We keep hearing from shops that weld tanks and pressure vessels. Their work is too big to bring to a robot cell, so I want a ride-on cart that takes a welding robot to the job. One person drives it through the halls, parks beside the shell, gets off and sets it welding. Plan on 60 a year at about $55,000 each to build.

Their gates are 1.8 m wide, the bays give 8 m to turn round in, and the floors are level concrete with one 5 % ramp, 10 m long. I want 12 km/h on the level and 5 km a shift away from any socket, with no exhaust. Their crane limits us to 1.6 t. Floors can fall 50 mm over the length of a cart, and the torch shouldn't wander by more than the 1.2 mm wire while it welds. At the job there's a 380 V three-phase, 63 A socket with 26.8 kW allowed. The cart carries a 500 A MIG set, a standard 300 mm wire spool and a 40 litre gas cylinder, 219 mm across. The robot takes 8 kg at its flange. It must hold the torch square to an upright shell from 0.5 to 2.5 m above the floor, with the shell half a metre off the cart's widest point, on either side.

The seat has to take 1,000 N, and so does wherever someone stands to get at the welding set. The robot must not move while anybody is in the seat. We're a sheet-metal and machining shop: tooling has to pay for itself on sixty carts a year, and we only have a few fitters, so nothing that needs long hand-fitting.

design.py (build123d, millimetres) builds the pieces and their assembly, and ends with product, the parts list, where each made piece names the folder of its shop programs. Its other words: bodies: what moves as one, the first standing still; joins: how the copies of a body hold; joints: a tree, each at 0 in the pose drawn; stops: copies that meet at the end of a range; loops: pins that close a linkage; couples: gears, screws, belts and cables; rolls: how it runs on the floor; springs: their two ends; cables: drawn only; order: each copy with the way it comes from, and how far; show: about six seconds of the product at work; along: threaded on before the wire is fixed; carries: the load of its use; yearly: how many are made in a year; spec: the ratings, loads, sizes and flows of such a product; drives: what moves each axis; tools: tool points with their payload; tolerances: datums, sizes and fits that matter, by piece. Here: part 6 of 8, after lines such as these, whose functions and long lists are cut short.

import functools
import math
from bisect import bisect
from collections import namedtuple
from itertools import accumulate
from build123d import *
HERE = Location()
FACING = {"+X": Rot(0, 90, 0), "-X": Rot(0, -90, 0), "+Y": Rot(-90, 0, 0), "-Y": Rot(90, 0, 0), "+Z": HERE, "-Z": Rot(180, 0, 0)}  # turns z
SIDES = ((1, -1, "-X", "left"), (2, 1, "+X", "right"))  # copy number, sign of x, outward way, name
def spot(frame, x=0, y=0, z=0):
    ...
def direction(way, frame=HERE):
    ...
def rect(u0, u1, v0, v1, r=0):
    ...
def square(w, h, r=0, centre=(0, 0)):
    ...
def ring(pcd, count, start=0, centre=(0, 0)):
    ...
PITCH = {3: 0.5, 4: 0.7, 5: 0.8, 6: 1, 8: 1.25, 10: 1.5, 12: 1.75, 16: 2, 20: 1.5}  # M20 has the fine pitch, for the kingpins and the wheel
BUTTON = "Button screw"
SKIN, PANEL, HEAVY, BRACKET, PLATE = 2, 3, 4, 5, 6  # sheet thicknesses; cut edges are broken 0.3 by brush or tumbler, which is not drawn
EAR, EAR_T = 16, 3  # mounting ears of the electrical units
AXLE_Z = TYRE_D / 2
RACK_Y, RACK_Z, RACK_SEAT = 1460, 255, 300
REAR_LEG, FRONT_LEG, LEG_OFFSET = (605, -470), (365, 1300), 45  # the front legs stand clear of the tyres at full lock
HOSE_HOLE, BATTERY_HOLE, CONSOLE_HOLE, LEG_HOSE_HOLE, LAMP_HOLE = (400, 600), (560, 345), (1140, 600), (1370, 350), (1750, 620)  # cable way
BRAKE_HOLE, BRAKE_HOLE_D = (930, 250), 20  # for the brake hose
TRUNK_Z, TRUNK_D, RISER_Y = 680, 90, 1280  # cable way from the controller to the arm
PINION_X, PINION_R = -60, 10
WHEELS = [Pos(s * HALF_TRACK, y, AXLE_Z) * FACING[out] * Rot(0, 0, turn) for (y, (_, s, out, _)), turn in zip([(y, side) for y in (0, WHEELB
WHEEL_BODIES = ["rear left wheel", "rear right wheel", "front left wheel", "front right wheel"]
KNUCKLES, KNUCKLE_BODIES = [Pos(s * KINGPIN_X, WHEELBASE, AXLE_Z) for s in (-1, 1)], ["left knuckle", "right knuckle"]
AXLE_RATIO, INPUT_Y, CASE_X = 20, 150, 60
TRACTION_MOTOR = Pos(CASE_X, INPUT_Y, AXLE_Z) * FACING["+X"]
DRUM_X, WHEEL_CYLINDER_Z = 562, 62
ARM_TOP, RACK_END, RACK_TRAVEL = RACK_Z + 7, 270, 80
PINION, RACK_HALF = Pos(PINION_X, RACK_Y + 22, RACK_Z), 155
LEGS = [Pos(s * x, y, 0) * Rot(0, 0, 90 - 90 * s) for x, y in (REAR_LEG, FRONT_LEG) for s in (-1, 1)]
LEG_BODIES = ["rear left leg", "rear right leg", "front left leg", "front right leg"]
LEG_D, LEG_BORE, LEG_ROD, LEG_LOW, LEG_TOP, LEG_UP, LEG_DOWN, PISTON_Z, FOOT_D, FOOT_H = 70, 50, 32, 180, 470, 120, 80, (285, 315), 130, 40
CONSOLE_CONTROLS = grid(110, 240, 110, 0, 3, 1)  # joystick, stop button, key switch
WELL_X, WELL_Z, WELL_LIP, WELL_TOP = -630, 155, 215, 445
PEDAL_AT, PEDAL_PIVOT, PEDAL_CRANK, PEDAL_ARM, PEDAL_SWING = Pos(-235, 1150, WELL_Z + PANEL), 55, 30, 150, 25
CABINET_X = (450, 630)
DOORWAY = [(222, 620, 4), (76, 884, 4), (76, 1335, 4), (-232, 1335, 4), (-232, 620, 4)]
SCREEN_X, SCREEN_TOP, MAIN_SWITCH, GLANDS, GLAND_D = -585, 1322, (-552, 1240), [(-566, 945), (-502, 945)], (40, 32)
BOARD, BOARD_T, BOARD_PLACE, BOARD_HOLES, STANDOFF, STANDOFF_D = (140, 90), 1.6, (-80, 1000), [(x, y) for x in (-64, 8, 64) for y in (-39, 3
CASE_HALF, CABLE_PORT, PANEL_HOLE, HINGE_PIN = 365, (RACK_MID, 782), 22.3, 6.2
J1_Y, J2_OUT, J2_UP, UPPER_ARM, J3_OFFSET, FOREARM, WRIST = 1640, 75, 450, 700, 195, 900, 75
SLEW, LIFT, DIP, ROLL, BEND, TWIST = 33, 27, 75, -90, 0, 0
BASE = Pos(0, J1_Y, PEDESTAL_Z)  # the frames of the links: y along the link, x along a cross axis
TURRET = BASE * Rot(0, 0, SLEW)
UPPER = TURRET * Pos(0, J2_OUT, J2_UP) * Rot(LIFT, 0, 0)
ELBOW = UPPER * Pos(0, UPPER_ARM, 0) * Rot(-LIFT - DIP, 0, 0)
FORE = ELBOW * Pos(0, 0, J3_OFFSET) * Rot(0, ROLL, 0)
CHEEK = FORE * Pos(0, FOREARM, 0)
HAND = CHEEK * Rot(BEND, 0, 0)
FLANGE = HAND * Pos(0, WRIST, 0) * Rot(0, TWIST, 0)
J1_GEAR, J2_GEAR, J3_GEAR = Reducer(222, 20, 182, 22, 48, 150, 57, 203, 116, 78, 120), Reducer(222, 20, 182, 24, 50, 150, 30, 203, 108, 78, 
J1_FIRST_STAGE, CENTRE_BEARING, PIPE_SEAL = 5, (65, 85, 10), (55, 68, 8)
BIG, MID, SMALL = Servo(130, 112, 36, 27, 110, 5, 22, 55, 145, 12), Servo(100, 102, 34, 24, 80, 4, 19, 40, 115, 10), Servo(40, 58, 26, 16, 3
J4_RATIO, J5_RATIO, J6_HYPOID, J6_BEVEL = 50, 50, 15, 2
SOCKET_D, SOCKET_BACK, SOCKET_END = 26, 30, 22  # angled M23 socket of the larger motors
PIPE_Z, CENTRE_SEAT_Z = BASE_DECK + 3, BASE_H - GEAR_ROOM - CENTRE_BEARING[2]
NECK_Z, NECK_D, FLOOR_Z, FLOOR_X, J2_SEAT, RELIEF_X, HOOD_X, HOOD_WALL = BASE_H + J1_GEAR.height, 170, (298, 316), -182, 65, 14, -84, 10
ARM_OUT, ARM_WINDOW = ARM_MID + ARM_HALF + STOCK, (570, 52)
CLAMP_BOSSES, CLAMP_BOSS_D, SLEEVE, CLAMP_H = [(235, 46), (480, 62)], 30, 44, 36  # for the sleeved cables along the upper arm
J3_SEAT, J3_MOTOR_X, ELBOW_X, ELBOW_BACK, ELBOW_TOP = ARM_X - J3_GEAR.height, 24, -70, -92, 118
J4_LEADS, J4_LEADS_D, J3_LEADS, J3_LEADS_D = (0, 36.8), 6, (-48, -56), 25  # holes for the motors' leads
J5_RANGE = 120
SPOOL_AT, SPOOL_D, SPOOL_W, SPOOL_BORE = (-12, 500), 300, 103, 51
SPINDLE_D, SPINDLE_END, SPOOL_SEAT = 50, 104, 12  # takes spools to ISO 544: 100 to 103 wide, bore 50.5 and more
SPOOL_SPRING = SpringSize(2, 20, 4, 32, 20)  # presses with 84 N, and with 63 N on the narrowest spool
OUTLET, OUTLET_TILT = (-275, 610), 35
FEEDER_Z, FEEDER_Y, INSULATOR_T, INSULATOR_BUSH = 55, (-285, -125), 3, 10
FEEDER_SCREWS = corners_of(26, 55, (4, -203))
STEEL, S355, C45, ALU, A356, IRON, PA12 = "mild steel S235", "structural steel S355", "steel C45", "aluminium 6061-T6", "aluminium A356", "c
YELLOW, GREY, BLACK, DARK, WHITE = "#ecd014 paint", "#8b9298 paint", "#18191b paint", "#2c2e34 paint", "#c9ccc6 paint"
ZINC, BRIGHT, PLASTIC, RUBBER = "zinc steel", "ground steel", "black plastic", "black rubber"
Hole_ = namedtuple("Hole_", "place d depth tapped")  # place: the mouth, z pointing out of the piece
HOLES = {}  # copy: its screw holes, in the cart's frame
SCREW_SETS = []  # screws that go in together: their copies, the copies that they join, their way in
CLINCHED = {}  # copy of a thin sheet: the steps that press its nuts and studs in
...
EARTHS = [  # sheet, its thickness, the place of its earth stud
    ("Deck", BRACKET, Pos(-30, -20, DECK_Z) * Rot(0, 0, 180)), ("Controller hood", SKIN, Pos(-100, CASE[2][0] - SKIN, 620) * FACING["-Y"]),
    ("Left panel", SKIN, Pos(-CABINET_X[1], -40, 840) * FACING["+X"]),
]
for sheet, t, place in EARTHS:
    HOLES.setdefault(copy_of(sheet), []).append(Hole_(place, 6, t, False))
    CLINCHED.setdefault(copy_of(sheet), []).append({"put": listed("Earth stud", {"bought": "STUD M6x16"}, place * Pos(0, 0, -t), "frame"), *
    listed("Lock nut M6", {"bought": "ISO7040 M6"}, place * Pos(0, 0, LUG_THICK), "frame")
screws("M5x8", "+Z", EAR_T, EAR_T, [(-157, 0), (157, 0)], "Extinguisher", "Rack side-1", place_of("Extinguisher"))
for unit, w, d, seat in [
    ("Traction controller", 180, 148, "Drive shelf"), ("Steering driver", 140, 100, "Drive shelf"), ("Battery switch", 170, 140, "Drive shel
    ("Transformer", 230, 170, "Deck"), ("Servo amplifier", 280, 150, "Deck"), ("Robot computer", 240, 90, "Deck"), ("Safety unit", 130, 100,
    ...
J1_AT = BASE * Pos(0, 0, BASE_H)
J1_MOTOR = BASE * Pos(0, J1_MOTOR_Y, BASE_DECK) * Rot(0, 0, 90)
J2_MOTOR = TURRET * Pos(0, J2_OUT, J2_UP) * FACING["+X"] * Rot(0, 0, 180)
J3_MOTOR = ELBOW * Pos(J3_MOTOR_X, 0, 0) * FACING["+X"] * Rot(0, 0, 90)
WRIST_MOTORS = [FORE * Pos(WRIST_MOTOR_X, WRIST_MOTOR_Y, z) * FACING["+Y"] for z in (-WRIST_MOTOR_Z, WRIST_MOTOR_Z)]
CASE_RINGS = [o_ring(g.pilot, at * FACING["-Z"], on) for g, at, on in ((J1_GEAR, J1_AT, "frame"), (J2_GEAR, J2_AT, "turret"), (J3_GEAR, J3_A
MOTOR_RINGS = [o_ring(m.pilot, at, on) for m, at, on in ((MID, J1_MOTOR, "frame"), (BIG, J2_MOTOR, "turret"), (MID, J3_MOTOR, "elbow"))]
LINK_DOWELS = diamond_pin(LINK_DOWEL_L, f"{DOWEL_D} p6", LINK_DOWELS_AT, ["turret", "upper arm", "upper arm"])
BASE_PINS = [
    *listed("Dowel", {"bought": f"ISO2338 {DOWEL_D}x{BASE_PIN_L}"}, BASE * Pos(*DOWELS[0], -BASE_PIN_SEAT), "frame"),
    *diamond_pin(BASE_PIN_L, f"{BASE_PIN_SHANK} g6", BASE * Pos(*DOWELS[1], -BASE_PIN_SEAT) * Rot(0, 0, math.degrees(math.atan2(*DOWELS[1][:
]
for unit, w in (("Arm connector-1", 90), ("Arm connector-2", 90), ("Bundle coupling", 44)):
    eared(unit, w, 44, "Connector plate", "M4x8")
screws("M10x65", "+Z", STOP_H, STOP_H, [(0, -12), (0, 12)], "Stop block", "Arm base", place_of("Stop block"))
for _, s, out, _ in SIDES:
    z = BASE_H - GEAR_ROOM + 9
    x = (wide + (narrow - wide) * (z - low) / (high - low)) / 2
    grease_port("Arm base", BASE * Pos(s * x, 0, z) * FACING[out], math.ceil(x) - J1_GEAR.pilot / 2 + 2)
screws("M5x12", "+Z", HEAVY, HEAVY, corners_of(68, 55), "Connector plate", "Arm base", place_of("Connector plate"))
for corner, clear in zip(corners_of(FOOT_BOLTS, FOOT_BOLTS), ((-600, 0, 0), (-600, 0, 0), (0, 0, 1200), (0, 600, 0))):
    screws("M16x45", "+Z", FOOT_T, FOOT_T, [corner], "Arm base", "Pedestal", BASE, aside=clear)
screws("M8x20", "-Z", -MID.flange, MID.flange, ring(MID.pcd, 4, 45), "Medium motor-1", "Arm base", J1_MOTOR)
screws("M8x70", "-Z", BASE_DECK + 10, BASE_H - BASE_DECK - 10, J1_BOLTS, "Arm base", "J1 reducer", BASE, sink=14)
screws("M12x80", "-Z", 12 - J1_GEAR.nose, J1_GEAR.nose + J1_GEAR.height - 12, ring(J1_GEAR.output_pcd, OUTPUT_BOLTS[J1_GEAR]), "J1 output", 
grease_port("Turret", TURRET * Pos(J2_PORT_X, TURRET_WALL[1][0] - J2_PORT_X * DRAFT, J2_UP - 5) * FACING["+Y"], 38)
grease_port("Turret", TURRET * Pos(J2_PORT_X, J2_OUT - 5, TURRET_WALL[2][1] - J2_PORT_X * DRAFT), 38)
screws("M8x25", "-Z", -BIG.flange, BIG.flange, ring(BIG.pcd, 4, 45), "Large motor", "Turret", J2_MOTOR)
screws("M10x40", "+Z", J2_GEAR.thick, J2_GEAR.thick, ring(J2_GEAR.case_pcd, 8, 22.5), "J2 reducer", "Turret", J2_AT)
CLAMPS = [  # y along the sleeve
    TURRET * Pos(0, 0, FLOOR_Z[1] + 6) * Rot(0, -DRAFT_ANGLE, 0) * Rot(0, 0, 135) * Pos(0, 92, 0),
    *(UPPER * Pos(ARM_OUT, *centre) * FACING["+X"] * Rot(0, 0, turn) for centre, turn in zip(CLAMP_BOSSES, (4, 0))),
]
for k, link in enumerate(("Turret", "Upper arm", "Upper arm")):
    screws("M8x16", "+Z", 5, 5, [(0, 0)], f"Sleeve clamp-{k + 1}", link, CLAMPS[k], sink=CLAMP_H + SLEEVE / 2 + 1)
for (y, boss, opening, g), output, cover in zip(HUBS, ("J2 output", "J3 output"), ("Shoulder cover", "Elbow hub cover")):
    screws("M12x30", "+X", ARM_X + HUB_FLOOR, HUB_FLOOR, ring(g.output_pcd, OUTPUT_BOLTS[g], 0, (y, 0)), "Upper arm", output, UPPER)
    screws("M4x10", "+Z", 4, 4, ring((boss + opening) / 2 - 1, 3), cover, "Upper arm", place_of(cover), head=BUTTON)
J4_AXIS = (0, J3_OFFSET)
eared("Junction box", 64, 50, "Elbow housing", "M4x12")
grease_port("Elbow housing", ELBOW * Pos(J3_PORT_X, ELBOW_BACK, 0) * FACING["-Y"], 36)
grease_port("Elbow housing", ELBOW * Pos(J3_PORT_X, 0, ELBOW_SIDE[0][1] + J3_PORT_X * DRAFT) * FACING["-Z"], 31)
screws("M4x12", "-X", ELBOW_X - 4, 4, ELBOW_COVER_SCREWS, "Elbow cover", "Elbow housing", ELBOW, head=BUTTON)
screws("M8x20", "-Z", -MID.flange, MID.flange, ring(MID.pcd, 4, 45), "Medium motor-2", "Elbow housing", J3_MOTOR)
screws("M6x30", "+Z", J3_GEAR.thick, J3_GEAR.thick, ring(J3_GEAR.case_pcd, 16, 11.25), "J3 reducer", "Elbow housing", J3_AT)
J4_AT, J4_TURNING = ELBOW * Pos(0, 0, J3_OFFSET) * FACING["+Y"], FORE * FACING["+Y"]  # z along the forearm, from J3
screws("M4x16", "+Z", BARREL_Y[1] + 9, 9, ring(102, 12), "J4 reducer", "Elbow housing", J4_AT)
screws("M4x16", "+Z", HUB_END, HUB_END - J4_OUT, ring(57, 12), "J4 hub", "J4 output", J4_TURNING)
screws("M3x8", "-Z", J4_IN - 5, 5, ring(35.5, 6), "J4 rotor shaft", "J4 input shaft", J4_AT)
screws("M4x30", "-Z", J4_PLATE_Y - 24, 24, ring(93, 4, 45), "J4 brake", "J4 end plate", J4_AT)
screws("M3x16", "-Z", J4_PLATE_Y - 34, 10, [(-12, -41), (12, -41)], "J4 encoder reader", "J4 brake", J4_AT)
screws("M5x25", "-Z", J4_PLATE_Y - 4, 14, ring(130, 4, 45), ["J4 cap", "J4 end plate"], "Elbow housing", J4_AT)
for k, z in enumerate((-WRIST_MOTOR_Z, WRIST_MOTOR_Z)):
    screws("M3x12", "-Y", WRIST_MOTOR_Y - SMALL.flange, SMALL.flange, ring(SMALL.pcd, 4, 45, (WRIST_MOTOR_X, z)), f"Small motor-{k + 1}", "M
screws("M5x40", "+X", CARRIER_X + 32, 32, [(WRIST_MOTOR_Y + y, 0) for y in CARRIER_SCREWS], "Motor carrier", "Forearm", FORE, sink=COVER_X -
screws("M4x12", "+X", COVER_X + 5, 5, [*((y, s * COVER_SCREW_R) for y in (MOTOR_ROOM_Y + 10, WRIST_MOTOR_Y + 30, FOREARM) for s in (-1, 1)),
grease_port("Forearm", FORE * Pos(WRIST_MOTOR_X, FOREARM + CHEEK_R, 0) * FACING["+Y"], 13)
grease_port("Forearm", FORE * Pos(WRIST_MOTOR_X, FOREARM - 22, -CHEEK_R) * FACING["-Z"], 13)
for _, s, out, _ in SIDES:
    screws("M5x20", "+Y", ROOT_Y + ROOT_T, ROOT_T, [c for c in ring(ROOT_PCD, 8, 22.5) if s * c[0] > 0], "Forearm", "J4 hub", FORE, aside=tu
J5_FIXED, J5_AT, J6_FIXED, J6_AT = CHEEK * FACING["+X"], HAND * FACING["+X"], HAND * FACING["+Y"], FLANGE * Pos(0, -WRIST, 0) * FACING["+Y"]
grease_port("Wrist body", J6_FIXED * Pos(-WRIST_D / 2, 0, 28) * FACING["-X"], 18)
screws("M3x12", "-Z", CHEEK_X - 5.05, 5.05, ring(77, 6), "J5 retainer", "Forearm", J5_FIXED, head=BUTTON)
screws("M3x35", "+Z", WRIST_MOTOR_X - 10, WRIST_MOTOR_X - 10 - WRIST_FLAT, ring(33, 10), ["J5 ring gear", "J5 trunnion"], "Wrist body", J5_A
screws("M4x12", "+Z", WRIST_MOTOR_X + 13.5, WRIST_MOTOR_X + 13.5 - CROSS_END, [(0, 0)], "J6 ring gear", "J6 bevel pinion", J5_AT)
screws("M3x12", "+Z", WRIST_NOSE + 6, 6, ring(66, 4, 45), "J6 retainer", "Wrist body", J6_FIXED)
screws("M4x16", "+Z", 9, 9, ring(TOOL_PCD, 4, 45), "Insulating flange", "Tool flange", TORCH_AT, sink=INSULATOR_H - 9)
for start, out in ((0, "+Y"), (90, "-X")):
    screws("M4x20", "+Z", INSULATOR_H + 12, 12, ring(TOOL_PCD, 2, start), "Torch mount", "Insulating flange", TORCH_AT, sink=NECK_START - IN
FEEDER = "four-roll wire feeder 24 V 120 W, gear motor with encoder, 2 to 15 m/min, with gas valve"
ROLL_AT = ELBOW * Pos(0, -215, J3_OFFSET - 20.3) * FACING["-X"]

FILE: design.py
@bought("Wire feeder", FEEDER, "#24262a plastic", 4200, ELBOW, "elbow", "aluminium")
def make_wire_feeder():
    with BuildPart() as part:
        slab("X", -40, 50, rect(FEEDER_Y[0] + 5, FEEDER_Y[1], FEEDER_Z + PANEL + INSULATOR_T, 148, 6))
        slab("X", 12, 50, rect(-400, FEEDER_Y[1], 140, 285, 10))
        slab("X", -40, 50, rect(-400, FEEDER_Y[1], 248, 285, 10))  # guard over the pressure arms
        turned([(48, -440, -420), (64, -420, FEEDER_Y[0] + 5)], axis="Y", centre=(10, 122), edge=3)
        pads("X", -16, 20, 24, 44, [(-385, J3_OFFSET), (FEEDER_Y[1] - 14, J3_OFFSET)])  # inlet and outlet guides
        rounds("Y", FEEDER_Y[1] - 10, FEEDER_Y[1] + 40, 30, [J4_AXIS])
        rounds("Y", -440, -390, 14, [J4_AXIS])
        rounds("X", -8, 20, 40, [(-215, J3_OFFSET + 20.3), (-300, J3_OFFSET + 20.3), (-300, J3_OFFSET - 20.3)])  # pressure rolls and the geared second roll
        bores("X", 12, 40, 10.1, [(-215, J3_OFFSET - 20.3)])
        screw_holes("Wire feeder")
    return part.part


@bought("Feed roll", FEEDER, BRIGHT, 150, ROLL_AT, "feed roll")
def make_feed_roll():
    with BuildPart() as part:
        turned([(10, -39.5, -11.5), (40, -11.5, 8), (20, 8, 20)])
    return part.part


screws("M6x16", "-Y", ELBOW_BACK - PLATE, PLATE, [(x, z) for x in (-32, 40) for z in (74, 98)], "Feeder plate", "Elbow housing", ELBOW)
for k, c in enumerate(FEEDER_SCREWS):
    screws("M6x20", "-Z", FEEDER_Z - INSULATOR_T, PANEL + 2 * INSULATOR_T, [c], f"Insulating washer-{k + 1}", "Wire feeder", ELBOW)

SPOOL_FACE = FLOOR_X - PLATE
SPOOL = TURRET * Pos(SPOOL_FACE, *SPOOL_AT) * FACING["-X"]
OUTLET_AT = TURRET * Pos(SPOOL_FACE, *OUTLET) * Rot(OUTLET_TILT + 20, 0, 0)


@made("Spool bracket", STEEL, YELLOW, TURRET * Pos(SPOOL_FACE, 0, 0), "turret")
def make_spool_bracket():
    with BuildPart() as part:
        (y, z), (c, s) = OUTLET, ring(2, 1, OUTLET_TILT + 20)[0]
        slab("X", 0, PLATE, [(-85, FLOOR_Z[0], 8), (125, FLOOR_Z[0], 8), (125, 345, 20), (55, 545, 40), (-120, 560, 60), (y + 42 * c, z + 42 * s), (y - 42 * c, z - 42 * s), (-85, 440, 60)])
        screw_holes("Spool bracket")
    return part.part


@made("Outlet tab", STEEL, YELLOW, OUTLET_AT, "turret")
def make_outlet_tab():
    with BuildPart() as part:
        slab("Z", 0, PLATE, rect(-105, PLATE, -42, 42, 6))
        bores("Z", 0, PLATE, 16, [(-62, 0)])
        screw_holes("Outlet tab")
    return part.part


@bought("Conduit outlet", "wire conduit outlet with bend guard and insulating inlet", PLASTIC, 120, OUTLET_AT * Pos(-62, 0, PLATE), "turret", "PA6")
def make_conduit_outlet():
    with BuildPart() as part:
        slab("Z", 0, EAR_T, square(66, 40, 6))
        revolved([(9, 0), (9, -20), (13, -30), (15.6, -30), (15.6, 0), (34, 0), (34, 30), (18, 85), (9, 85)])  # lines the tab's hole, as the wire is live
        bores("Z", 0, EAR_T, 9)
        screw_holes("Conduit outlet")
    return part.part


@made("Spool spindle", ALU, "aluminium", SPOOL, "turret")
def make_spool_spindle():
    with BuildPart() as part:
        turned([(90, 0, SPOOL_SEAT), (SPINDLE_D, SPOOL_SEAT, SPINDLE_END)], edge=1)
        screw_holes("Spool spindle")
    return part.part


@bought("Spool guard", "clear spool guard 330", "#d8dad6 plastic", 600, SPOOL, "turret", "PC")
def make_spool_guard():
    with BuildPart() as part:
        revolved([(92, 0), (330, 0, 10), (330, SPOOL_W + 20, 14), (SPOOL_D + 4, SPOOL_W + 20), (SPOOL_D + 4, SPOOL_W + 17), (324, SPOOL_W + 17, 11), (324, 3, 7), (92, 3)])
        block(-50, 20, -170, -150, 14, SPOOL_W + 8, CUT)  # the wire's way out
        screw_holes("Spool guard")
    return part.part


WIRE = "spool 300 x 103 with 15 kg of welding wire 1.2"


@bought("Spool", WIRE, "#e2e4e0 plastic", 750, SPOOL * Pos(0, 0, SPOOL_SEAT), "spool", "PS")
def make_spool():
    with BuildPart() as part:
        turned([(SPOOL_D, 0, 5), (200, 5, SPOOL_W - 5), (SPOOL_D, SPOOL_W - 5, SPOOL_W)], [(SPOOL_BORE, 0, SPOOL_W)], 1)
        for c, s in ring(2, 6):
            slab("Z", 8, SPOOL_W, [(u * c - v * s, u * s + v * c, 7) for u, v in ((36, -14), (88, -38), (88, 38), (36, 14))], CUT)
    return part.part


@bought("Welding wire", WIRE, "copper", 15000, SPOOL * Pos(0, 0, SPOOL_SEAT), "spool")
def make_welding_wire():
    with BuildPart() as part:
        turned([(SPOOL_D - 22, 5, SPOOL_W - 5)], [(200, 5, SPOOL_W - 5)], 0)
    return part.part


BRAKE_CAP_AT, KNOB_STUD = SPOOL * Pos(0, 0, SPOOL_SEAT + SPOOL_W), 55


@bought("Spool brake", "friction cap for a spool spindle, with spring seat", PLASTIC, 40, BRAKE_CAP_AT, "turret", "PA6")
def make_spool_brake():
    with BuildPart() as part:
        top = SPOOL_SPRING.fitted - 0.6  # the knob stands at the most drag, just short of the cap
        turned([(SPINDLE_D, -6, 0), (68, 0, 6), (30, 6, top)], [(10.4, -6, 0), (SPOOL_SPRING.outside + 1, 0, top)], 0.5)
    return part.part


@made("Spool spring", "spring steel", ZINC, BRAKE_CAP_AT, "turret")
def make_spool_spring():
    with BuildPart() as part:
        turned([(SPOOL_SPRING.outside, 0, SPOOL_SPRING.fitted)], [(SPOOL_SPRING.outside - 2 * SPOOL_SPRING.wire, 0, SPOOL_SPRING.fitted)], 0)
    return part.part


@bought("Spool knob", "star knob 50 with stud M10 x 55 and locking patch", PLASTIC, 55, BRAKE_CAP_AT * Pos(0, 0, SPOOL_SPRING.fitted), "turret", "PA6",
        threads=[{"male": True, "d": 10, "pitch": PITCH[10], "from": [0, 0, 0], "to": [0, 0, -KNOB_STUD]}])
def make_spool_knob():
    """Sets the spool's drag."""
    with BuildPart() as part:
        turned([(10, -KNOB_STUD, 0), (30, 0, 6), (50, 6, 18)], edge=1)
        bores("Z", 6, 18, 16, ring(54, 6))
    return part.part

HOLES["Spool spindle-1"] = [Hole_(SPOOL * Pos(0, 0, SPINDLE_END), 10, 32, True)]
screws("M8x20", "-X", SPOOL_FACE, PLATE, [(y, FLOOR_Z[0] + 11) for y in (-65, 20, 105)], "Spool bracket", "Turret", TURRET)
screws("M6x16", "-Z", -PLATE, PLATE, [(11, -11), (-11, 11)], "Spool bracket", "Spool spindle", SPOOL, head=BUTTON)
screws("M4x10", "+Z", 3, 3, [(-58, 0), (0, -58), (0, 58)], "Spool guard", "Spool bracket", SPOOL, head=BUTTON)
screws("M4x10", "+Z", EAR_T, EAR_T, [(-25, 0), (25, 0)], "Conduit outlet", "Outlet tab", place_of("Conduit outlet"))

# ======================================================================== order of assembly
# The glue is retaining compound on the metal seats, and epoxy on the printed liner. The gear rooms are greased through their ports, and the plugs go in with sealant.

FAR, DOOR_SWING, GROMMET_WAY = 300, 12, 14  # far enough to bring most pieces clear; the door goes in tongue first
JOINS, GROUPS = [], {}


def put(names, way=None, travel=FAR, frame=HERE, aside=None, turn=None, **joined):
    """A step: copies that come from a way, and what they are joined to besides their screws."""
    copies = [n if n.startswith("@") else copy_of(n) for n in names.split(", ")]
    for kind, others in joined.items():
        JOINS.extend([*(map(copy_of, other.split(" to ")) if " to " in other else (copies[0], copy_of(other))), kind] for other in others.split(", "))
    before = []
    if nuts := CLINCHED.get(sheet := copies[0]):  # a thin sheet gets its nuts and studs on the bench
        before, copies = [{"group": f"{sheet} with nuts", "steps": [{"put": [sheet]}, *nuts]}], [f"@{sheet} with nuts"]
        GROUPS[copies[0]] = {sheet}
        JOINS.extend([step["put"][0], sheet, "press"] for step in nuts)
    return [*before, {"put": copies, **(moves(way, travel, frame, aside) if way else {}), **({"turn": turn} if turn else {})}]


def in_order(steps):
    """The steps, with each set of screws as soon as all that it joins is there; also the copies that they bring."""
    order, there = [], set()
    for step in (s for several in steps for s in several):
        order.append(step)
        for name in step.get("put", []):
            there |= GROUPS.get(name, {name})
        for one in [s for s in SCREW_SETS if s[1] <= there]:
            SCREW_SETS.remove(one)
            order.append({"put": one[0], **one[2]})
    return order, there


def group(name, steps, *way, **more):
    """Pieces that are built aside and go in as one."""
    order, GROUPS[f"@{name}"] = in_order(steps)
    return [{"group": name, "steps": order}, *put(f"@{name}", *way, **more)]


def control(name, back, aside=None):
    return put(name, "+Z", 60, CONTROLS[name]) + put(back, "-Z", 20, CONTROLS[name], aside)


def earth(k):
    """On bare metal: the stud's seat is masked in the powder oven."""
    return [step for name in ("Earth lug", "Lock nut M6") for step in put(f"{name}-{k}", "+Z", 20, EARTHS[k - 1][2])]


def lined(*sheets):
    """Grommets go in after the powder oven."""
    return [step for sheet in sheets for name, place in GROMMETS[copy_of(sheet)] for step in put(name, "+Z", GROMMET_WAY, place)]


def hinge_of(k):
    return put(f"Hinge fixed leaf-{k}, Hinge moving leaf-{k}", "+Y", 30, HINGES[k - 1][0])


def servo(size, k=1):
    return put(", ".join(f"{size} {part}-{k}" for part in ("motor", "brake", "encoder", "rotor")))


def reducer(j):
    return f"{j} reducer, {j} main bearing-1, {j} main bearing-2, {j} seal, {j} output"


def sealed_reducer(k, *more):
    """The steps that ready a main reducer: its O-ring and its diamond pin."""
    j, at = f"J{k}", place_of(f"J{k} reducer")
    return [put(reducer(j), press=f"{j} main bearing-1, {j} main bearing-2, {j} seal"), put(CASE_RINGS[k - 1], "-Z", 40, at), put(LINK_DOWELS[k - 1], "+Z", 20, at, press=f"{j} output"), *more]


def sealed_motor(k, size, copy=1):
    at = place_of(f"J{k} input gear")
    return [servo(size, copy), put(MOTOR_RINGS[k - 1], "+Z", 80, at), put(f"J{k} input gear", "+Z", 80, at, glue=f"{size} rotor-{copy}")]


def plugged(name):
    return [step for plug, place, _ in PORTS[name] for step in put(plug, "+Z", 15, place)]


def mounted(name, travel=FAR, **joined):
    return put(name, "+Z", travel, place_of(name.split(", ")[0]), **joined)


def wheel(k, out):
    return put(f"Rim-{k}, Tyre-{k}", out) + put(f"Wheel trim-{k}", out, press=f"Rim-{k}")  # the trim is held by its spring ring


def frame_steps():
    both = "Side plate-1 to {0}, Side plate-2 to {0}".format
    through = ["Front axle", "Leg beam", "Cross tube", "Belly plate", "Rack plate", "Front plate", "Bulkhead"]
    return [
        put("Side plate-1"), put("Rail-1", "+X", weld="Side plate-1"), *(put(name, "+X", 900, weld="Side plate-1") for name in through),
        put("Rail-2", "+X", weld="Leg beam"), put("Side plate-2", "+X", weld=", ".join(["Rail-2", *through])),
        put("Rear beam", "-Y", weld="Rail-1, Rail-2, Side plate-1, Side plate-2"),
        *(put(f"Deck tube-{k}", "+Z", weld="Rail-1, Rail-2") for k in (1, 2)),
        put("Pedestal", "+Z", weld=both("Pedestal")), put("Deck", "+Z", weld=both("Deck") + ", Deck tube-1, Deck tube-2"),
        *(step for k, _, out, _ in SIDES for step in (
            put(f"Axle pad-{k}", "-Z", weld=f"Side plate-{k}"), put(f"Rear leg plate-{k}", out, weld="Rear beam"), put(f"Front leg plate-{k}", out, weld="Leg beam"),
            put(f"Tail pad-{k}", "-Y", weld="Rear beam"), put(f"Mudguard pad-{k}", out, weld="Deck tube-1, Deck tube-2"),
            put(f"Kingpin lug-{2 * k - 1}", "-Z", weld="Front axle"), put(f"Kingpin lug-{2 * k}", "+Z", weld="Front axle"))),
    ]


def front_corner(k, out):
    w = WHEELS[k + 1]
    return [
        group(f"knuckle {k}", [put(f"Knuckle-{k}"), put(f"Stub axle-{k}", out, weld=f"Knuckle-{k}"), put(f"Steering arm-{k}", "-Y", weld=f"Knuckle-{k}"),
                               put(f"Kingpin bush-{2 * k - 1}", "-Z", press=f"Knuckle-{k}"), put(f"Kingpin bush-{2 * k}", "+Z", press=f"Knuckle-{k}")], out),
        put(f"Kingpin-{k}", "+Z", 160), put(f"Washer M20-{k}", "-Z", 50), put(f"Lock nut M20-{k}", "-Z", 50),
        group(f"hub {k}", [put(f"Front hub-{k}"), put(f"Inner bearing cup-{k}, Inner bearing cone-{k}", "-Z", 50, w, press=f"Front hub-{k}"), put(f"Hub seal-{k}", "-Z", 50, w, press=f"Front hub-{k}"),
                           put(f"Bearing spacer-{k}", "+Z", 60, w), put(f"Bearing shim-{k}", "+Z", 60, w), put(f"Outer bearing cup-{k}, Outer bearing cone-{k}", "+Z", 50, w, press=f"Front hub-{k}")], out),
        put(f"Washer M20-{k + 2}", out, 60), put(f"Lock nut M20-{k + 2}", out, 60), put(f"Grease cap-{k}", out, 60, press=f"Front hub-{k}"),
        put(f"Tie rod-{k}, Tie rod ball-{2 * k - 1}, Tie rod ball-{2 * k}", "+Z", 60),
    ]


def cabinet(side, inward, outward):
    wall, floor = f"{side} inner wall", f"{side} floor"
    return [put(floor), put(wall, inward, weld=floor), put(f"{side} back", outward, weld=f"{floor}, {wall}"), put(f"{side} front", outward, weld=f"{floor}, {wall}"),
            *([put("Screen panel", outward, weld="Left back, Left front"), put("Vent baffle", outward, weld="Screen panel, Left back, Left front")] if side == "Left" else []),
            group(f"{side.lower()} wall", [put(f"{side} outer wall"), *([put(f"Door stop-{k}", inward, weld="Right outer wall") for k in (1, 2)] if side == "Right" else [])], outward,
                  weld=", ".join(f"{side} outer wall to {side} {other}" for other in ("back", "front", "floor")))]


def pinion_steps(k, j):
    """The pinion gets its front bearing on the bench press, and a sleeve on the outer ring then presses both into the carrier."""
    bearing = lambda n, travel, press: put(f"Pinion bearing outer ring-{n}, Pinion bearing inner ring-{n}", "-Y", travel, FORE, press=press)
    return [bearing(2 * k - 1, 40, "Motor carrier"),
            group(f"{j} pinion", [put(f"{j} pinion"), put(f"Pinion shim-{k}", "-Y", 60, FORE), bearing(2 * k, 60, f"Pinion bearing inner ring-{2 * k} to {j} pinion")],
                  "+Y", 60, FORE, press=f"Pinion bearing outer ring-{2 * k} to Motor carrier"),
            put(f"Pinion nut-{k}", "-Y", 30, FORE), put(", ".join(f"Small {part}-{k}" for part in ("motor", "brake", "encoder", "rotor")), "-Y", 120, FORE)]


def wrist_steps():
    cross_bearing = lambda k, way: put(f"Cross bearing outer ring-{k}, Cross bearing inner ring-{k}", way, 40, HAND, press="J5 trunnion")
    return [
        put("Forearm"), *(put(f"Dowel 6x14-{k}", "+X", 60, FORE, press="Forearm") for k in (1, 2)), put("J5 bearing outer ring, J5 bearing inner ring", "-X", 80, FORE),
        group("J5 retainer", [put("J5 retainer"), put("J5 seal", "-X", 20, FORE, press="J5 retainer")], "-X", 80, FORE),
        group("wrist", [
            put("Wrist body"),
            group("spindle", [put("Tool flange"), put("Liner seal", "+Y", 20, HAND, press="Tool flange"), put("Dowel 4x10", "+Y", 20, HAND, press="Tool flange"),
                              put("J6 retainer", "-Y", 60, HAND), put("J6 seal", "-Y", 60, HAND, press="J6 retainer"),
                              put("J6 bearing outer ring, J6 bearing inner ring", "-Y", 60, HAND), put("J6 bevel gear", "-Y", 60, HAND, press="Tool flange"),
                              *(put(f"Cross pin-{k}", out, 15, J6_AT, press="Tool flange") for k, _, out, _ in SIDES)], "+Y", 80, HAND),
            group("trunnion", [put("J5 trunnion"), cross_bearing(1, "-X"), put("J6 bevel pinion", "-X", 80, HAND, press="Cross bearing inner ring-1"),
                               put("Cross spacer", "+X", 50, HAND), cross_bearing(2, "+X")], "+X", 60, HAND),
            put("Wrist liner", "-Y", 120, HAND, glue="Wrist body"), plugged("Wrist body"),
        ], "-X", 160, FORE),
        put("Ring gear shim", "+X", 60, FORE), put("J5 ring gear", "+X", 60, FORE),
        group("wrist motors", [put("Motor carrier"), *pinion_steps(1, "J5"), *pinion_steps(2, "J6")], "+X", 80, FORE),
        put("J6 ring gear", "+X", 60, FORE), put("Wrist cover", "+X", 30, FORE), plugged("Forearm"),
    ]


def elbow_steps():
    return [
        put("Elbow housing"), group("J3 gear", sealed_reducer(3), "+X", 60, ELBOW), group("J3 motor", sealed_motor(3, "Medium", 2), "-X", 200, ELBOW),
        plugged("Elbow housing"), put("Elbow cover", "-X", 120, ELBOW),
        put("J4 stator", "+Y", 100, ELBOW, glue="Elbow housing"),
        group("J4 drive", [put("J4 reducer, J4 output, J4 input shaft"), put("J4 rotor shaft", "-Y", 30, ELBOW), put("J4 magnet rotor", "-Y", 100, ELBOW, glue="J4 rotor shaft")], "+Y", 150, ELBOW),
        group("J4 end plate", [put("J4 end plate"), put("J4 bearing outer ring, J4 bearing inner ring", "+Y", 30, ELBOW, press="J4 end plate")], "-Y", 250, ELBOW, press="J4 bearing inner ring to J4 rotor shaft"),
        put("J4 brake disc, J4 brake", "-Y", 250, ELBOW, glue="J4 rotor shaft"), put("J4 encoder ring, J4 encoder reader", "-Y", 250, ELBOW, glue="J4 rotor shaft"),
        put("J4 cap", "-Y", 320, ELBOW), group("J4 hub", [put("J4 hub"), put("J4 guard tube", "-Y", 30, ELBOW, glue="J4 hub")], "+Y", 180, ELBOW), mounted("Junction box", 100),
    ]


def arm_steps():
    """The centre gear gets both its bearings on the bench press; their outer rings then slide into base and reducer."""
    centre_bearing = lambda k, way: put(f"Centre bearing outer ring-{k}, Centre bearing inner ring-{k}", way, 40, press=f"Centre bearing inner ring-{k} to J1 centre gear")
    return [
        put("Arm base"), put("Cable pipe", "+Z", 100, glue="Arm base"),
        group("centre gear", [put("J1 centre gear"), centre_bearing(1, "-Z"), centre_bearing(2, "+Z")], "+Z", 150, glue="Centre bearing outer ring-1 to Arm base"), mounted("Stop block", 50),
        group("turret", [put("Turret"), put("Exit liner", "-Z", 60, glue="Turret"), group("J1 gear", sealed_reducer(1, put("Pipe seal", "+Z", 20, press="J1 output")), "-Z", 60)],
              "+Z", 150, glue="Centre bearing outer ring-2 to J1 output"),
        group("J1 motor", sealed_motor(1, "Medium"), "-Z", 250), plugged("Arm base"),
        put("Connector plate", "-Y", 50), *(mounted(name, 50) for name in ("Arm connector-1", "Arm connector-2", "Bundle coupling")),
        group("J2 gear", sealed_reducer(2), "+X", 150, TURRET), group("J2 motor", sealed_motor(2, "Large"), "-X", FAR, TURRET), plugged("Turret"),
        put("Upper arm", "+X", 100, UPPER), put("Shoulder cover", "+X", 30, UPPER), *(mounted(f"Sleeve clamp-{k + 1}", 30) for k in range(len(CLAMPS))),
        group("elbow", elbow_steps(), "-X", 100, UPPER), put("Elbow hub cover", "+X", 30, UPPER),
        group("forearm", wrist_steps(), "+Y", 80, FORE), put("Insulating flange", "+Y", 40, FLANGE), put("Torch mount, Torch neck, Gas nozzle, Contact tip", "+Y", 40, FLANGE),
        group("feeder bracket", [put("Feeder plate"), put("Feeder bracket", "-Y", 40, ELBOW, weld="Feeder plate")], "-Y", 40, ELBOW), put("Feeder insulator", "+Z", 150, ELBOW),
        put("Wire feeder, Feed roll", "+Z", 150, ELBOW), *(put(f"Insulating washer-{k + 1}", "-Z", 20, ELBOW) for k in range(len(FEEDER_SCREWS))),
        group("spool bracket", [put("Spool bracket"), put("Outlet tab", "+Z", 40, OUTLET_AT, weld="Spool bracket"), put("Spool guard", "-X", 40, TURRET), put("Spool spindle", "-X", 150, TURRET)], "-X", 60, TURRET),
        mounted("Conduit outlet", 40), put("Spool, Welding wire", "-X", 160, TURRET), put("Spool brake", "-X", 40, TURRET), put("Spool spring", "-X", 40, TURRET), put("Spool knob", "-X", 70, TURRET),
    ]


ORDER, _ = in_order([
    group("frame", frame_steps()), lined("Side plate-1", "Side plate-2", "Bulkhead"),
    group("rear axle", [put("Transaxle, Left half shaft, Right half shaft, Axle input gear"), put("Traction motor, Traction rotor", "+X", 80)], "-Z"),
    group("steering", [put("Rack housing, Steering rack, Steering pinion"), put("Steering motor, Steering motor shaft", "+Z", 60)], "-Z"),
    *(step for k, _, out, _ in SIDES for step in front_corner(k, out)),
    *(put(f"Leg cylinder-{k + 1}, Leg rod-{k + 1}", "+X", 100, leg) + put(f"Foot-{k + 1}", "-Z", 40) for k, leg in enumerate(LEGS)),
    mounted("Power pack", 700), put("Drive shelf", "+Z"), *map(mounted, ("Traction controller", "Steering driver")), mounted("Battery switch, Battery switch knob", press="Battery switch knob"),  # the knob is a part of the switch
    *map(mounted, ("Transformer", "Servo amplifier", "Robot computer", "Safety unit")), earth(1),
    group("controller case", [put("Controller hood"), *(put(f"Controller end-{k}", out, weld="Controller hood") for k, _, out, _ in SIDES),
                              lined("Controller hood", "Controller end-1", "Controller end-2"), earth(2)], "+Z", 450),
    *(put(f"Controller hatch-{k}", "-Y", 30) for k in (1, 2)),
    group("rack", [put("Rack foot-1"), put("Rack side-1", "+Z", weld="Rack foot-1"), *(put(f"Rack shelf-{k}", "+X", weld="Rack side-1") for k in (1, 2)),
                   put("Rack side-2", "+X", weld="Rack shelf-1, Rack shelf-2"), put("Rack foot-2", "-Z", weld="Rack side-2"),
                   *(put(f"Rack pad-{2 * k - j}", out, 30, weld=f"Rack side-{k}") for k, _, out, _ in SIDES for j in (0, 1))], "+Z", 450),
    group("right cabinet", [
        *cabinet("Right", "-X", "+X"), *(put(f"Standoff-{k + 1}", "-X", 30, press="Right inner wall") for k in range(len(BOARD_HOLES))),
        lined("Right inner wall", "Right back"), *map(mounted, ("Output board", "Logic controller", "Converter", "Radio receiver", "Cabinet fan")), control("Beacon", "Fixing ring-2"),
        group("door", [put("Cabinet door"), put("Lock housing, Door handle", "+X", 40), put("Fixing ring-1", "-X", 40), put("Lock tongue", "-X", 40)],
              "-Y", 30, Rot(0, 0, DOOR_SWING), (FAR, 0, 0), {"at": [CABINET_X[1], DOORWAY[2][0] - 2, 0], "axis": [0, 0, 1], "angle": DOOR_SWING}), hinge_of(1), hinge_of(2)], "+X"),
    group("left cabinet", [*cabinet("Left", "+X", "-X"), lined("Left inner wall"), *map(mounted, ("Breaker", "Contactor", "Earth bar")), control("Main switch", "Isolator", [(0, 20, 0), (0, 0, -430), (-FAR, 0, 0)]),
                           *(put(body, "-Y", 30) + put(nut, "+Y", 80, aside=[(0, 0, -130), (-FAR, 0, 0)]) for body, nut in (("Mains gland", "Mains gland nut"), ("Cable gland", "Gland nut"))),
                           mounted("Touch screen"), mounted("Cable cleat", 40), group("left panel", [put("Left panel"), earth(3)], "-X"),
                           put("Screen lid", "-X"), hinge_of(3), hinge_of(4)], "-X"),
    mounted("Extinguisher, Extinguisher strap"), put("Spine cover", "+Z"), *(put(f"Pedestal skirt-{k}", out) + put(f"Tube cap-{k}", out) for k, _, out, _ in SIDES),
    group("nose", [put("Nose face"), *(step for k, _, out, _ in SIDES for step in (
        put(f"Nose cheek-{k}", out, weld="Nose face"), put(f"Nose wing-{k}", out, weld=f"Nose cheek-{k}"), put(f"Nose corner-{k}", "+Z", weld=f"Nose cheek-{k}, Nose wing-{k}"),
        put(f"Nose facet-{k}", "+Y", weld=f"Nose cheek-{k}, Nose wing-{k}, Nose corner-{k}")))], "+Y"),
    *(step for k, _, out, _ in SIDES for step in (
        group(f"rear mudguard {k}", [put(f"Mudguard-{k}"), put(f"Mudguard lip-{k}", out, weld=f"Mudguard-{k}"), put(f"Mudguard cheek-{k}", "-Z", weld=f"Mudguard-{k}")], out),
        group(f"front mudguard {k}", [put(f"Front mudguard-{k}"), put(f"Front mudguard lip-{k}", out, weld=f"Front mudguard-{k}"), put(f"Mudguard arm-{k}", "+Z", weld=f"Front mudguard-{k}"),
                                      put(f"Mudguard flange-{k}", "+Z", weld=f"Mudguard arm-{k}")], out, 500))),
    put("Cleaner shelf", "+X"), *(put(f"Work lamp-{k}", "+Y", 150) for k in (1, 2)), mounted("Torch cleaner"),
    group("footwell", [put("Footwell wall"), put("Footwell floor", "-X", weld="Footwell wall"), put("Cooler shelf", "-X", weld="Footwell wall, Footwell floor"),
                       *(put(f"Seat post-{k}", "+Z", weld="Footwell floor") for k in (1, 2)), put("Seat plate", "+Z", weld="Footwell wall, Seat post-1, Seat post-2"), lined("Footwell floor")], "-X"),
    mounted("Master cylinder, Brake pedal", 700), put("Torch cooler", "+Z", 50, aside=(-450, 0, 0)), put("Cooler panel", "-X"), put("Seat", "+Z"), put("Side flap", "-X"), hinge_of(5), hinge_of(6),
    group("console", [put("Console wall"), put("Console hood", "-X", weld="Console wall"), put("Console side", "-X", weld="Console hood"), put("Pendant pocket", "-Y", weld="Console wall"),
                      *(control(name, f"Contact block-{k + 1}") for k, name in enumerate(list(CONTROLS)[:len(CONSOLE_CONTROLS)]))], "-X", 500),
    put("Teach pendant", "+Z", rests="Pendant pocket"),
    group("battery box", [put("Battery floor"), put("Battery tray", "+Z", weld="Battery floor"), put("Battery box", "+Z", weld="Battery floor")], "+X"),
    *(put(f"Battery-{k + 1}", "+Z", 450, rests="Battery floor") for k in range(4)),
    group("battery strap", [put("Battery strap"), put("Strap end-1", "-Y", weld="Battery strap"), put("Strap end-2", "+Y", weld="Battery strap"), put("Battery pad", "-Z", 20, glue="Battery strap")], "+Z"),
    mounted("Terminal fuse"), put("Battery panel", "+X"), put("Battery lid", "+X", 500), lined("Battery lid"),
    mounted("Charger, Charger red button, Charger green button", press="Charger red button, Charger green button"),  # the buttons are parts of the charger
    mounted("Battery monitor"),
    group("gas holder", [put("Gas flange"), put("Gas arm", "+X", weld="Gas flange"), put("Gas post", "+X", weld="Gas arm"), put("Gas foot", "-Z", weld="Gas post"), *(put(f"Gas yoke-{k}", "+X", weld="Gas post") for k in (1, 2))], "+X", 500),
    *(wheel(k + 1, out) for k, out in enumerate(("-X", "+X", "-X", "+X"))),
    group("tail", [put("Tail platform"), *(put(f"Tail bearer-{k}", "-Z", weld="Tail platform") + put(f"Tail post-{k}", "+Y", weld="Tail platform") for k in (1, 2)),
                   put("Welder plinth", "+Z", weld="Tail platform"), put("Guard rail", "+Z", weld="Tail platform"),
                   put("Clamp holder", "-X", 100), put("Clamp sensor", "-X", 40)], "-Y"),
    put("Welding source, Welder front, Welder grille, Welder back", "+Z", 600), put("Return clamp", "+Z", 60),
    put("Gas cylinder, Gas regulator", "+X", rests="Gas foot"), put("Gas strap, Lower gas strap", "+X"), put("Nut M8-1, Nut M8-2", "-X", 30, aside=(0, 0, FAR)), put("Nut M8-3, Nut M8-4", "-X", 30, aside=[(0, 0, -80), (400, 0, 0)]),
    put(BASE_PINS[0], "+Z", 50, press="Pedestal"), put(BASE_PINS[1], "+Z", 50, glue="Pedestal"), group("arm", arm_steps(), "+Z"),
])

# ======================================================================== motion


def hinge(name, on, moves, frame, way, span=None, **more):
    return {"name": name, "type": "hinge", "on": on, "moves": moves, "at": spot(frame), "axis": direction(way, frame), **({"range": list(span)} if span else {}), **more}


def geared(follows, drive, ratio, between):
    return {"follows": follows, "drive": drive, "ratio": ratio, "between": [copy_of(c) for c in between], "unit": True}


def driven(joint, by, rated, peak, speed, brake=True, **more):
    return {"joint": joint, "by": [copy_of(c) for c in by], "rated": rated, "peak": peak, "speed": speed, "brake": brake, **more}


JOINTS = [
    hinge("J1", "frame", "turret", BASE, "+Z", (-170 - SLEW, 170 - SLEW)),
    hinge("J2", "turret", "upper arm", UPPER, "+X", (-55 - LIFT, 180 - LIFT)),
    hinge("J3", "upper arm", "elbow", ELBOW, "+X", (LIFT + DIP - 180, LIFT + DIP + 100)),
    hinge("J4", "elbow", "forearm", FORE, "+Y", (-190 - ROLL, 190 - ROLL)),
    hinge("J5", "forearm", "wrist", CHEEK, "+X", (-J5_RANGE - BEND, J5_RANGE - BEND)),
    hinge("J6", "wrist", "flange", FLANGE, "+Y", (-450 - TWIST, 450 - TWIST)),
    hinge("J1 motor", "frame", "J1 rotor", J1_MOTOR, "+Z"),
    hinge("J1 centre gear", "frame", "J1 centre gear", J1_AT, "+Z"),
    hinge("J2 motor", "turret", "J2 rotor", J2_MOTOR, "+Z"),
    hinge("J3 motor", "elbow", "J3 rotor", J3_MOTOR, "+Z"),
    hinge("J4 motor", "elbow", "J4 rotor", J4_AT, "+Z"),
    hinge("J5 motor", "forearm", "J5 rotor", WRIST_MOTORS[0], "+Z"),
    hinge("J6 motor", "forearm", "J6 rotor", WRIST_MOTORS[1], "+Z"),
    hinge("J6 cross shaft", "wrist", "cross shaft", J5_AT, "+Z"),
    hinge("wire feed", "elbow", "feed roll", ROLL_AT, "+Z"),
    hinge("spool", "turret", "spool", SPOOL, "+Z", holds_by=["Spool brake-1", "Spool-1"]),
    *(hinge(body, on, body, Pos(wheel.position), "-X") for body, on, wheel in zip(WHEEL_BODIES, ["frame", "frame", *KNUCKLE_BODIES], WHEELS)),
    hinge("traction motor", "frame", "traction rotor", Pos(TRACTION_MOTOR.position), "-X"),
    {"name": "steering", "type": "slide", "on": "frame", "moves": "steering rack", "at": [0, RACK_Y, RACK_Z], "axis": [1, 0, 0], "range": [-RACK_TRAVEL, RACK_TRAVEL]},
    hinge("steering pinion", "frame", "steering pinion", PINION, "+Z"),
    *(hinge(f"{side} kingpin", "frame", f"{side} knuckle", KNUCKLES[k - 1], "+Z") for k, _, _, side in SIDES),
    *(hinge(f"{side} tie rod", "steering rack", f"{side} tie rod", BALLS[2 * k - 2], "+Z") for k, _, _, side in SIDES),
    *({"name": body, "type": "slide", "on": "frame", "moves": body, "at": spot(leg, 0, 0, LEG_LOW), "axis": [0, 0, 1], "range": [-LEG_DOWN, LEG_UP]} for body, leg in zip(LEG_BODIES, LEGS)),
    hinge("brake pedal", "frame", "brake pedal", place_of("Brake pedal"), "-X", (0, PEDAL_SWING), holds_by="hand"),
    hinge("lock", "door", "lock", LOCK_AT, "+Z", (0, 90), holds_by=["Door handle-1", "Lock housing-1"]),
    *(hinge(body, "frame", body, HINGES[k - 1][0] * Pos(0, HINGE_PIN, 0), "+Z", (0, span), holds_by=[f"Hinge moving leaf-{k}", f"Hinge fixed leaf-{k}"], **more)
      for body, k, span, more in (("door", 1, 176, {"after": {"lock": 90}}), ("lid", 3, 176, {}), ("flap", 5, 150, {}))),
]
LOOPS = [{"between": [f"{side} tie rod", f"{side} knuckle"], "at": spot(BALLS[2 * k - 1]), "axis": [0, 0, 1]} for k, _, _, side in SIDES]

COUPLES = [
    geared("J1 centre gear", "J1", J1_GEAR.ratio // J1_FIRST_STAGE, ["J1 centre gear", "J1 output"]),
    geared("J1 motor", "J1 centre gear", -J1_FIRST_STAGE, ["J1 input gear", "J1 centre gear"]),
    geared("J2 motor", "J2", J2_GEAR.ratio, ["J2 input gear", "J2 output"]),
    geared("J3 motor", "J3", -J3_GEAR.ratio, ["J3 input gear", "J3 output"]),
    geared("J4 motor", "J4", -J4_RATIO, ["J4 input shaft", "J4 output"]),
    geared("J5 motor", "J5", J5_RATIO, ["J5 pinion", "J5 ring gear"]),
    geared("J6 cross shaft", "J6", -J6_BEVEL, ["J6 bevel pinion", "J6 bevel gear"]),  # bending J5 rolls this pair too, and the J6 motor makes up for it
    geared("J6 motor", "J6 cross shaft", -J6_HYPOID, ["J6 pinion", "J6 ring gear"]),
    geared("traction motor", "rear left wheel", AXLE_RATIO, ["Axle input gear", "Left half shaft"]),
    geared("rear right wheel", "rear left wheel", 1, ["Right half shaft", "Left half shaft"]),  # a differential, which lets the wheels differ in a bend
    geared("steering pinion", "steering", round(math.degrees(1 / PINION_R), 3), ["Steering pinion", "Steering rack"]),
]
DRIVES = [  # rated: motor torque x ratio x 0.8 (0.7 through hypoid gears, 0.93 through the transaxle), or the reducer's own limit
    driven("J1", ["Medium motor-1", "Medium rotor-1"], 305, 920, 210),
    driven("J2", ["Large motor", "Large rotor"], 620, 1860, 210),
    driven("J3", ["Medium motor-2", "Medium rotor-2"], 310, 930, 220),
    driven("J4", ["J4 stator", "J4 magnet rotor"], 39, 98, 430),
    driven("J5", ["Small motor-1", "Small rotor-1"], 17, 50, 450),
    driven("J6", ["Small motor-2", "Small rotor-2"], 10, 30, 720, **{"with": "J5"}),
    driven("wire feed", ["Wire feeder", "Feed roll"], 5, 12, 720, False),
    driven("rear left wheel", ["Traction motor", "Traction rotor"], 130, 400, 720),  # for both rear wheels together; the controller caps the motor at 2400 rpm, which is 12 km/h
    driven("steering", ["Steering motor", "Steering motor shaft"], 4000, 8000, 31),
    *(driven(body, [f"Leg cylinder-{k + 1}", f"Leg rod-{k + 1}"], 19000, 19600, 15) for k, body in enumerate(LEG_BODIES)),  # the brake is the holding valve
]

# ======================================================================== cables and hoses under the covers


def places(way):
    """Body and place of each point: (x, y, z) on the cart, or (body, frame, x, y, z) on a link."""
    return zip(*[("frame", Vector(p)) if len(p) == 3 else (p[0], Vector(spot(*p[1:]))) for p in way])


def passing(body, at, heading):
    return [body, [round(v, 3) for v in at], [round(v, 4) for v in heading.normalized()]]


def cable(d, finish, *way):
    """A lead that hangs in a curve through its points."""
    bodies, at = places(way)
    runs = [(b - a).normalized() for a, b in zip(at, at[1:])]
    return {"d": d, "finish": finish, "through": [passing(body, p, a + b) for body, p, a, b in zip(bodies, at, [runs[0], *runs], [*runs, runs[-1]])]}


def routed(d, finish, *way):
    """A lead that is laid straight from corner to corner, and bent there at three diameters' radius."""
    bodies, at = places(way)
    runs = [(b - a).normalized() for a, b in zip(at, at[1:])]
    bends = []
    for body, p, a, b in zip(bodies[1:], at[1:], runs, runs[1:]):
        run = 3 * d * (b - a).length / (b + a).length
        bends += [passing(body, p - a * run, a), passing(body, p + b * run, b)] if run > 1 else [passing(body, p, a + b)]
    return {"d": d, "finish": finish, "through": [passing(bodies[0], at[0], runs[0]), *bends, passing(bodies[-1], at[-1], runs[-1])]}


def on(body, frame, *points):
    return [(body, frame, *p) for p in points]


def trunk(x, z, start=150, end=335):
    """From the controller case through the bulkhead into the spine."""
    return [(x, y, TRUNK_Z + z) for y in (start, end)]


def port(s, y, z):
    """From a cabinet into the controller case."""
    return [(s * x, CABLE_PORT[0] + y, CABLE_PORT[1] + z) for x in (505, 332 - y / 2)]


def right_trunk(y, z, *in_trunk):
    """From the right cabinet round the robot computer into the spine."""
    way = port(1, y, z)
    return [*way, (way[1][0], 150, way[1][2]), *trunk(*in_trunk)]


def to_console(y, z, side):
    """From the trunk along the left side plate and through it, and forward beside the driver's knees."""
    return [(side, 520, 620 + 2 * z), (side, CONSOLE_HOLE[0] + y, CONSOLE_HOLE[1] + z), (y - 228, CONSOLE_HOLE[0] + y, CONSOLE_HOLE[1] + z)]


def to_control(name, z):
    return [(-228, 1315, z), *on("frame", CONTROLS[name], (0, 0, -90), (0, 0, -48))]


def through_j1(x, y, low, high):
    """Up the cable pipe, where it twists with J1, and out under the J2 motor."""
    return [*on("frame", BASE, (x, y, low), (x, y, PIPE_Z)), *on("turret", BASE, (x, y, high))]


def in_sleeve(d, before, after):
    """A lead from the base's connector to the elbow; in the sleeve it is drawn on the middle line"""
    first, last = routed(d, RUBBER, *before, SLEEVE_WAY[0]), routed(d, RUBBER, SLEEVE_WAY[-1], *after)
    return {**first, "through": first["through"][:-1] + ARM_SLEEVE["through"] + last["through"][1:]}


def to_legs(s, d, z, lift):
    """From the valve block to the rear and the front leg of one side."""
    rear, front, high, hole = (s * REAR_LEG[0], REAR_LEG[1] + 38, z), (s * (FRONT_LEG[0] - 44), FRONT_LEG[1], z), 368 + lift, LEG_HOSE_HOLE[1] - 8 + lift
    return [routed(d, RUBBER, (s * 75, 740, high), (s * 108, 740, high), (s * 100, -322, high), (s * 200, -322, high - 45), (rear[0], -322, high - 45), (rear[0], -385, z), rear),
            routed(d, RUBBER, (s * 75, 860, high), (s * 108, 860, high), (s * 95, 1150, high), (s * 85, 1260, high + 55), (s * 85, LEG_HOSE_HOLE[0], high + 55), (s * 85, LEG_HOSE_HOLE[0], hole),
                   (s * (235 - lift), LEG_HOSE_HOLE[0], hole), (s * (235 - lift), LEG_HOSE_HOLE[0], z), (s * 250, FRONT_LEG[1], z), front)]


def from_pedal(y, z):
    """From the master cylinder through the left side plate."""
    x, end = PEDAL_AT.position.X + 1.5 * y, PEDAL_AT.position.Y - 165
    return [(x, end, WELL_Z + 28 + z), (x, BRAKE_HOLE[0] + y, WELL_Z + 28 + z), (x, BRAKE_HOLE[0] + y, BRAKE_HOLE[1] + z), (2 * y - 140, BRAKE_HOLE[0] + y, BRAKE_HOLE[1] + z)]


RED, ORANGE, BLUE, EARTH = "#e0404c plastic", "#e8701c rubber", "#2050a0 rubber", "#8cb428 plastic"
PLUGS = [place_of(name) for name in ("Arm connector-1", "Arm connector-2", "Bundle coupling")]
SLEEVE_X, SLACK_R = ARM_OUT + CLAMP_H, 28
SLEEVE_WAY = [*on("turret", CLAMPS[0], (0, -13, CLAMP_H), (0, 70, CLAMP_H)), *on("turret", TURRET, (-110, -340, 385), (SLEEVE_X, -315, 440)),
              *on("upper arm", CLAMPS[1], (0, -125, CLAMP_H), (0, 60, CLAMP_H)), *on("upper arm", CLAMPS[2], (0, -60, CLAMP_H), (0, 100, CLAMP_H)), ("upper arm", UPPER, SLEEVE_X, UPPER_ARM + 45, 45)]
ARM_SLEEVE = routed(SLEEVE, RUBBER, *SLEEVE_WAY)
SLACK = [(x, 340 + 55 * k, z) for k, (x, z) in enumerate([*ring(2 * SLACK_R, 6, 180), (-SLACK_R, 0)])]  # a loose turn in the forearm pays out the 40 mm that J5 draws
BOARD_X = CABINET_X[0] + STANDOFF + BOARD_T
LUGS = [[tuple(spot(place, x, 0, 3.6)) for x in (55, 22)] for *_, place in EARTHS]
ISOLATOR_Z, CORES = (MAIN_SWITCH[1] - 38, MAIN_SWITCH[1] + 38), list(enumerate((BLUE, RUBBER, RUBBER, RUBBER)))
BRAKE_PORTS = [[(s * x, 0, AXLE_Z + WHEEL_CYLINDER_Z) for x in (DRUM_X - 80, DRUM_X - 20)] for s in (-1, 1)]

# Supply rails
#   48 V, 120 Ah battery, through its 250 A terminal fuse and the battery switch (50 mm2): converter (10 A) and steering driver (15 A); behind the main contactor traction controller (275 A peak) and power pack (45 A).
#   24 V, 20 A from the converter: logic controller, output board, robot computer, safety unit, pendant, receiver, screen, fan, lamps, beacon, torch cleaner.
#   380 V three-phase with neutral and earth, 63 A by the trailing lead (H07RN-F 5G16), through isolator and breaker (16 mm2 cores): charger (230 V, 7 A, 10 A fuse), by a relay that breaks while the twin contactor is in;
#     behind the twin contactor welding source (35 A, 40 A fuse, 4G6) and transformer (6 A, 10 A fuse).
#   From the transformer: servo amplifier (200 V, 10 A), torch cooler (230 V, 2 A).
#   Earth: from the trailing lead to the earth bar (16 mm2), and from there to the studs of frame, controller hood and left panel, and by its own lead to each mains unit.
#     The welding circuit is insulated from the arm at the coupling, the feeder, the conduit outlet and the torch.
# Drives and inputs
#   Each servo has one screened hybrid lead of eight cores: three phases, earth, a brake pair and a serial encoder pair. Each arm connector takes three of them, on 12 power and 12 signal contacts.
#   J1, J2, J3: amplifier channels 1 to 3 (6, 11, 6 A rated; 40, 60, 40 A peak), by the thick harness and the upper connector, then 1.5, 2.5 and 1.5 mm2 to the motors' sockets.
#   J4 motor, brake and encoder: channel 4 (20 A peak, 0.75 mm2); J5 and J6: channels 5 and 6 (1.3 A rated, 10 A peak, 0.5 mm2); by the thin harness, the lower connector and the junction box.
#   Wire feeder and gas valve: welding source, by the welding bundle. Traction motor, sensor, brake and pedal switch: traction controller. Steering motor, encoder and brake: steering driver.
#   The four seat valves, the reversing valve, pump contactor, lamps and beacon: the output board's eight channels. Leg end switches, joystick and torch cleaner: logic controller.
# Safety unit, each input on two channels: stop button, radio stop, the pendant's stop and its enabling switch, key selector, seat switch, clamp sensor
#   A stop drops the twin contactor and the main contactor; the steering and the foot brake stay at work.
#   The twin contactor, and with it the arm, is released only while the seat is empty, and with the key at teach only while the enabling switch is held; the traction only at drive with the seat taken and the return clamp in its holder.
CABLES = [
    cable(9, RED, *on("turret", place_of("Conduit outlet"), (0, 0, 60), (0, 0, 85), (0, 0, 110)), *on("turret", TURRET, (-240, -390, 745), (-205, -280, 835), (-150, 40, 835)), *on("upper arm", TURRET, (-90, 290, 930)),
          *on("elbow", ELBOW, (-30, -440, -30), (-8, -530, 120), (0, -505, 186), (0, -440, J3_OFFSET))),  # wire conduit
    cable(1.2, "copper", *on("turret", TURRET, (SPOOL_FACE - 62, -122, 413)), *on("turret", OUTLET_AT, (-62, 0, -25), (-62, 0, 10), (-62, 0, 60))),  # welding wire
    routed(24, RUBBER, (-358, -540, 392), (-445, -540, 392), (-445, -385, 636), (-8, -350, 636), (-8, -100, 636), *trunk(-8, -27), (70, 440, 630), (135, 540, 600), (135, 950, 620), (0, 1150, 690), (0, 1240, 690),
           *on("frame", PLUGS[2], (0, 0, 95), (0, 0, 50))),  # a water-cooled current cable with the gas hose and the feeder's lead, drawn as one
    routed(28, RUBBER, (48, -55, 800), (48, -15, 800), *trunk(-4, 25, 130, 390), (-120, 530, 705), (-120, 1000, 690), (-68, 1150, 680), (-68, RISER_Y, 680), (-68, RISER_Y, 880), (-172, 1150, 880), (-172, 1030, 880),
           *on("frame", PLUGS[0], (0, 0, 350), (0, 0, 105))),  # harness of J1 to J3
    routed(16, RUBBER, (30, -100, 760), (-26, -100, 760), *trunk(-26, 21, 100, 310), (-10, 420, 775), (0, 1150, 775), *on("frame", PLUGS[1], (0, 0, 122), (0, 0, 105))),  # harness of J4 to J6
    routed(13, RUBBER, *on("frame", PLUGS[0], (-25, 0, 0), (-25, 0, -45)), *on("frame", J1_MOTOR, *((x, MID.side / 2 + 14, SOCKET_BACK - MID.body) for x in (-70, -SOCKET_END)))),  # J1
    routed(14, RUBBER, *on("frame", PLUGS[0], (0, 0, 0), (0, 0, -60)), *on("frame", BASE, (-64, -130, 50), (-106, -55, 45), (-105, 12, 45)), *through_j1(-13, 12, 45, 338), *on("turret", TURRET, (-82, -4, 338)),
           *on("turret", J2_MOTOR, (-SOCKET_END, BIG.side / 2 + 14, SOCKET_BACK - BIG.body))),  # J2
    ARM_SLEEVE,
    in_sleeve(13, [*on("frame", PLUGS[0], (22, 0, 0), (22, 0, -60)), *on("frame", BASE, (-60, -138, 135), (-100, -75, 118), (-100, -9, 85)), *through_j1(-13, -9, 85, 350)],
              on("elbow", ELBOW, (SLEEVE_X, -66, 168), (J3_LEADS[0], -52, 168), (J3_LEADS[0], -66, 64), (J3_LEADS[0], -SOCKET_END + 1, 64))),  # J3
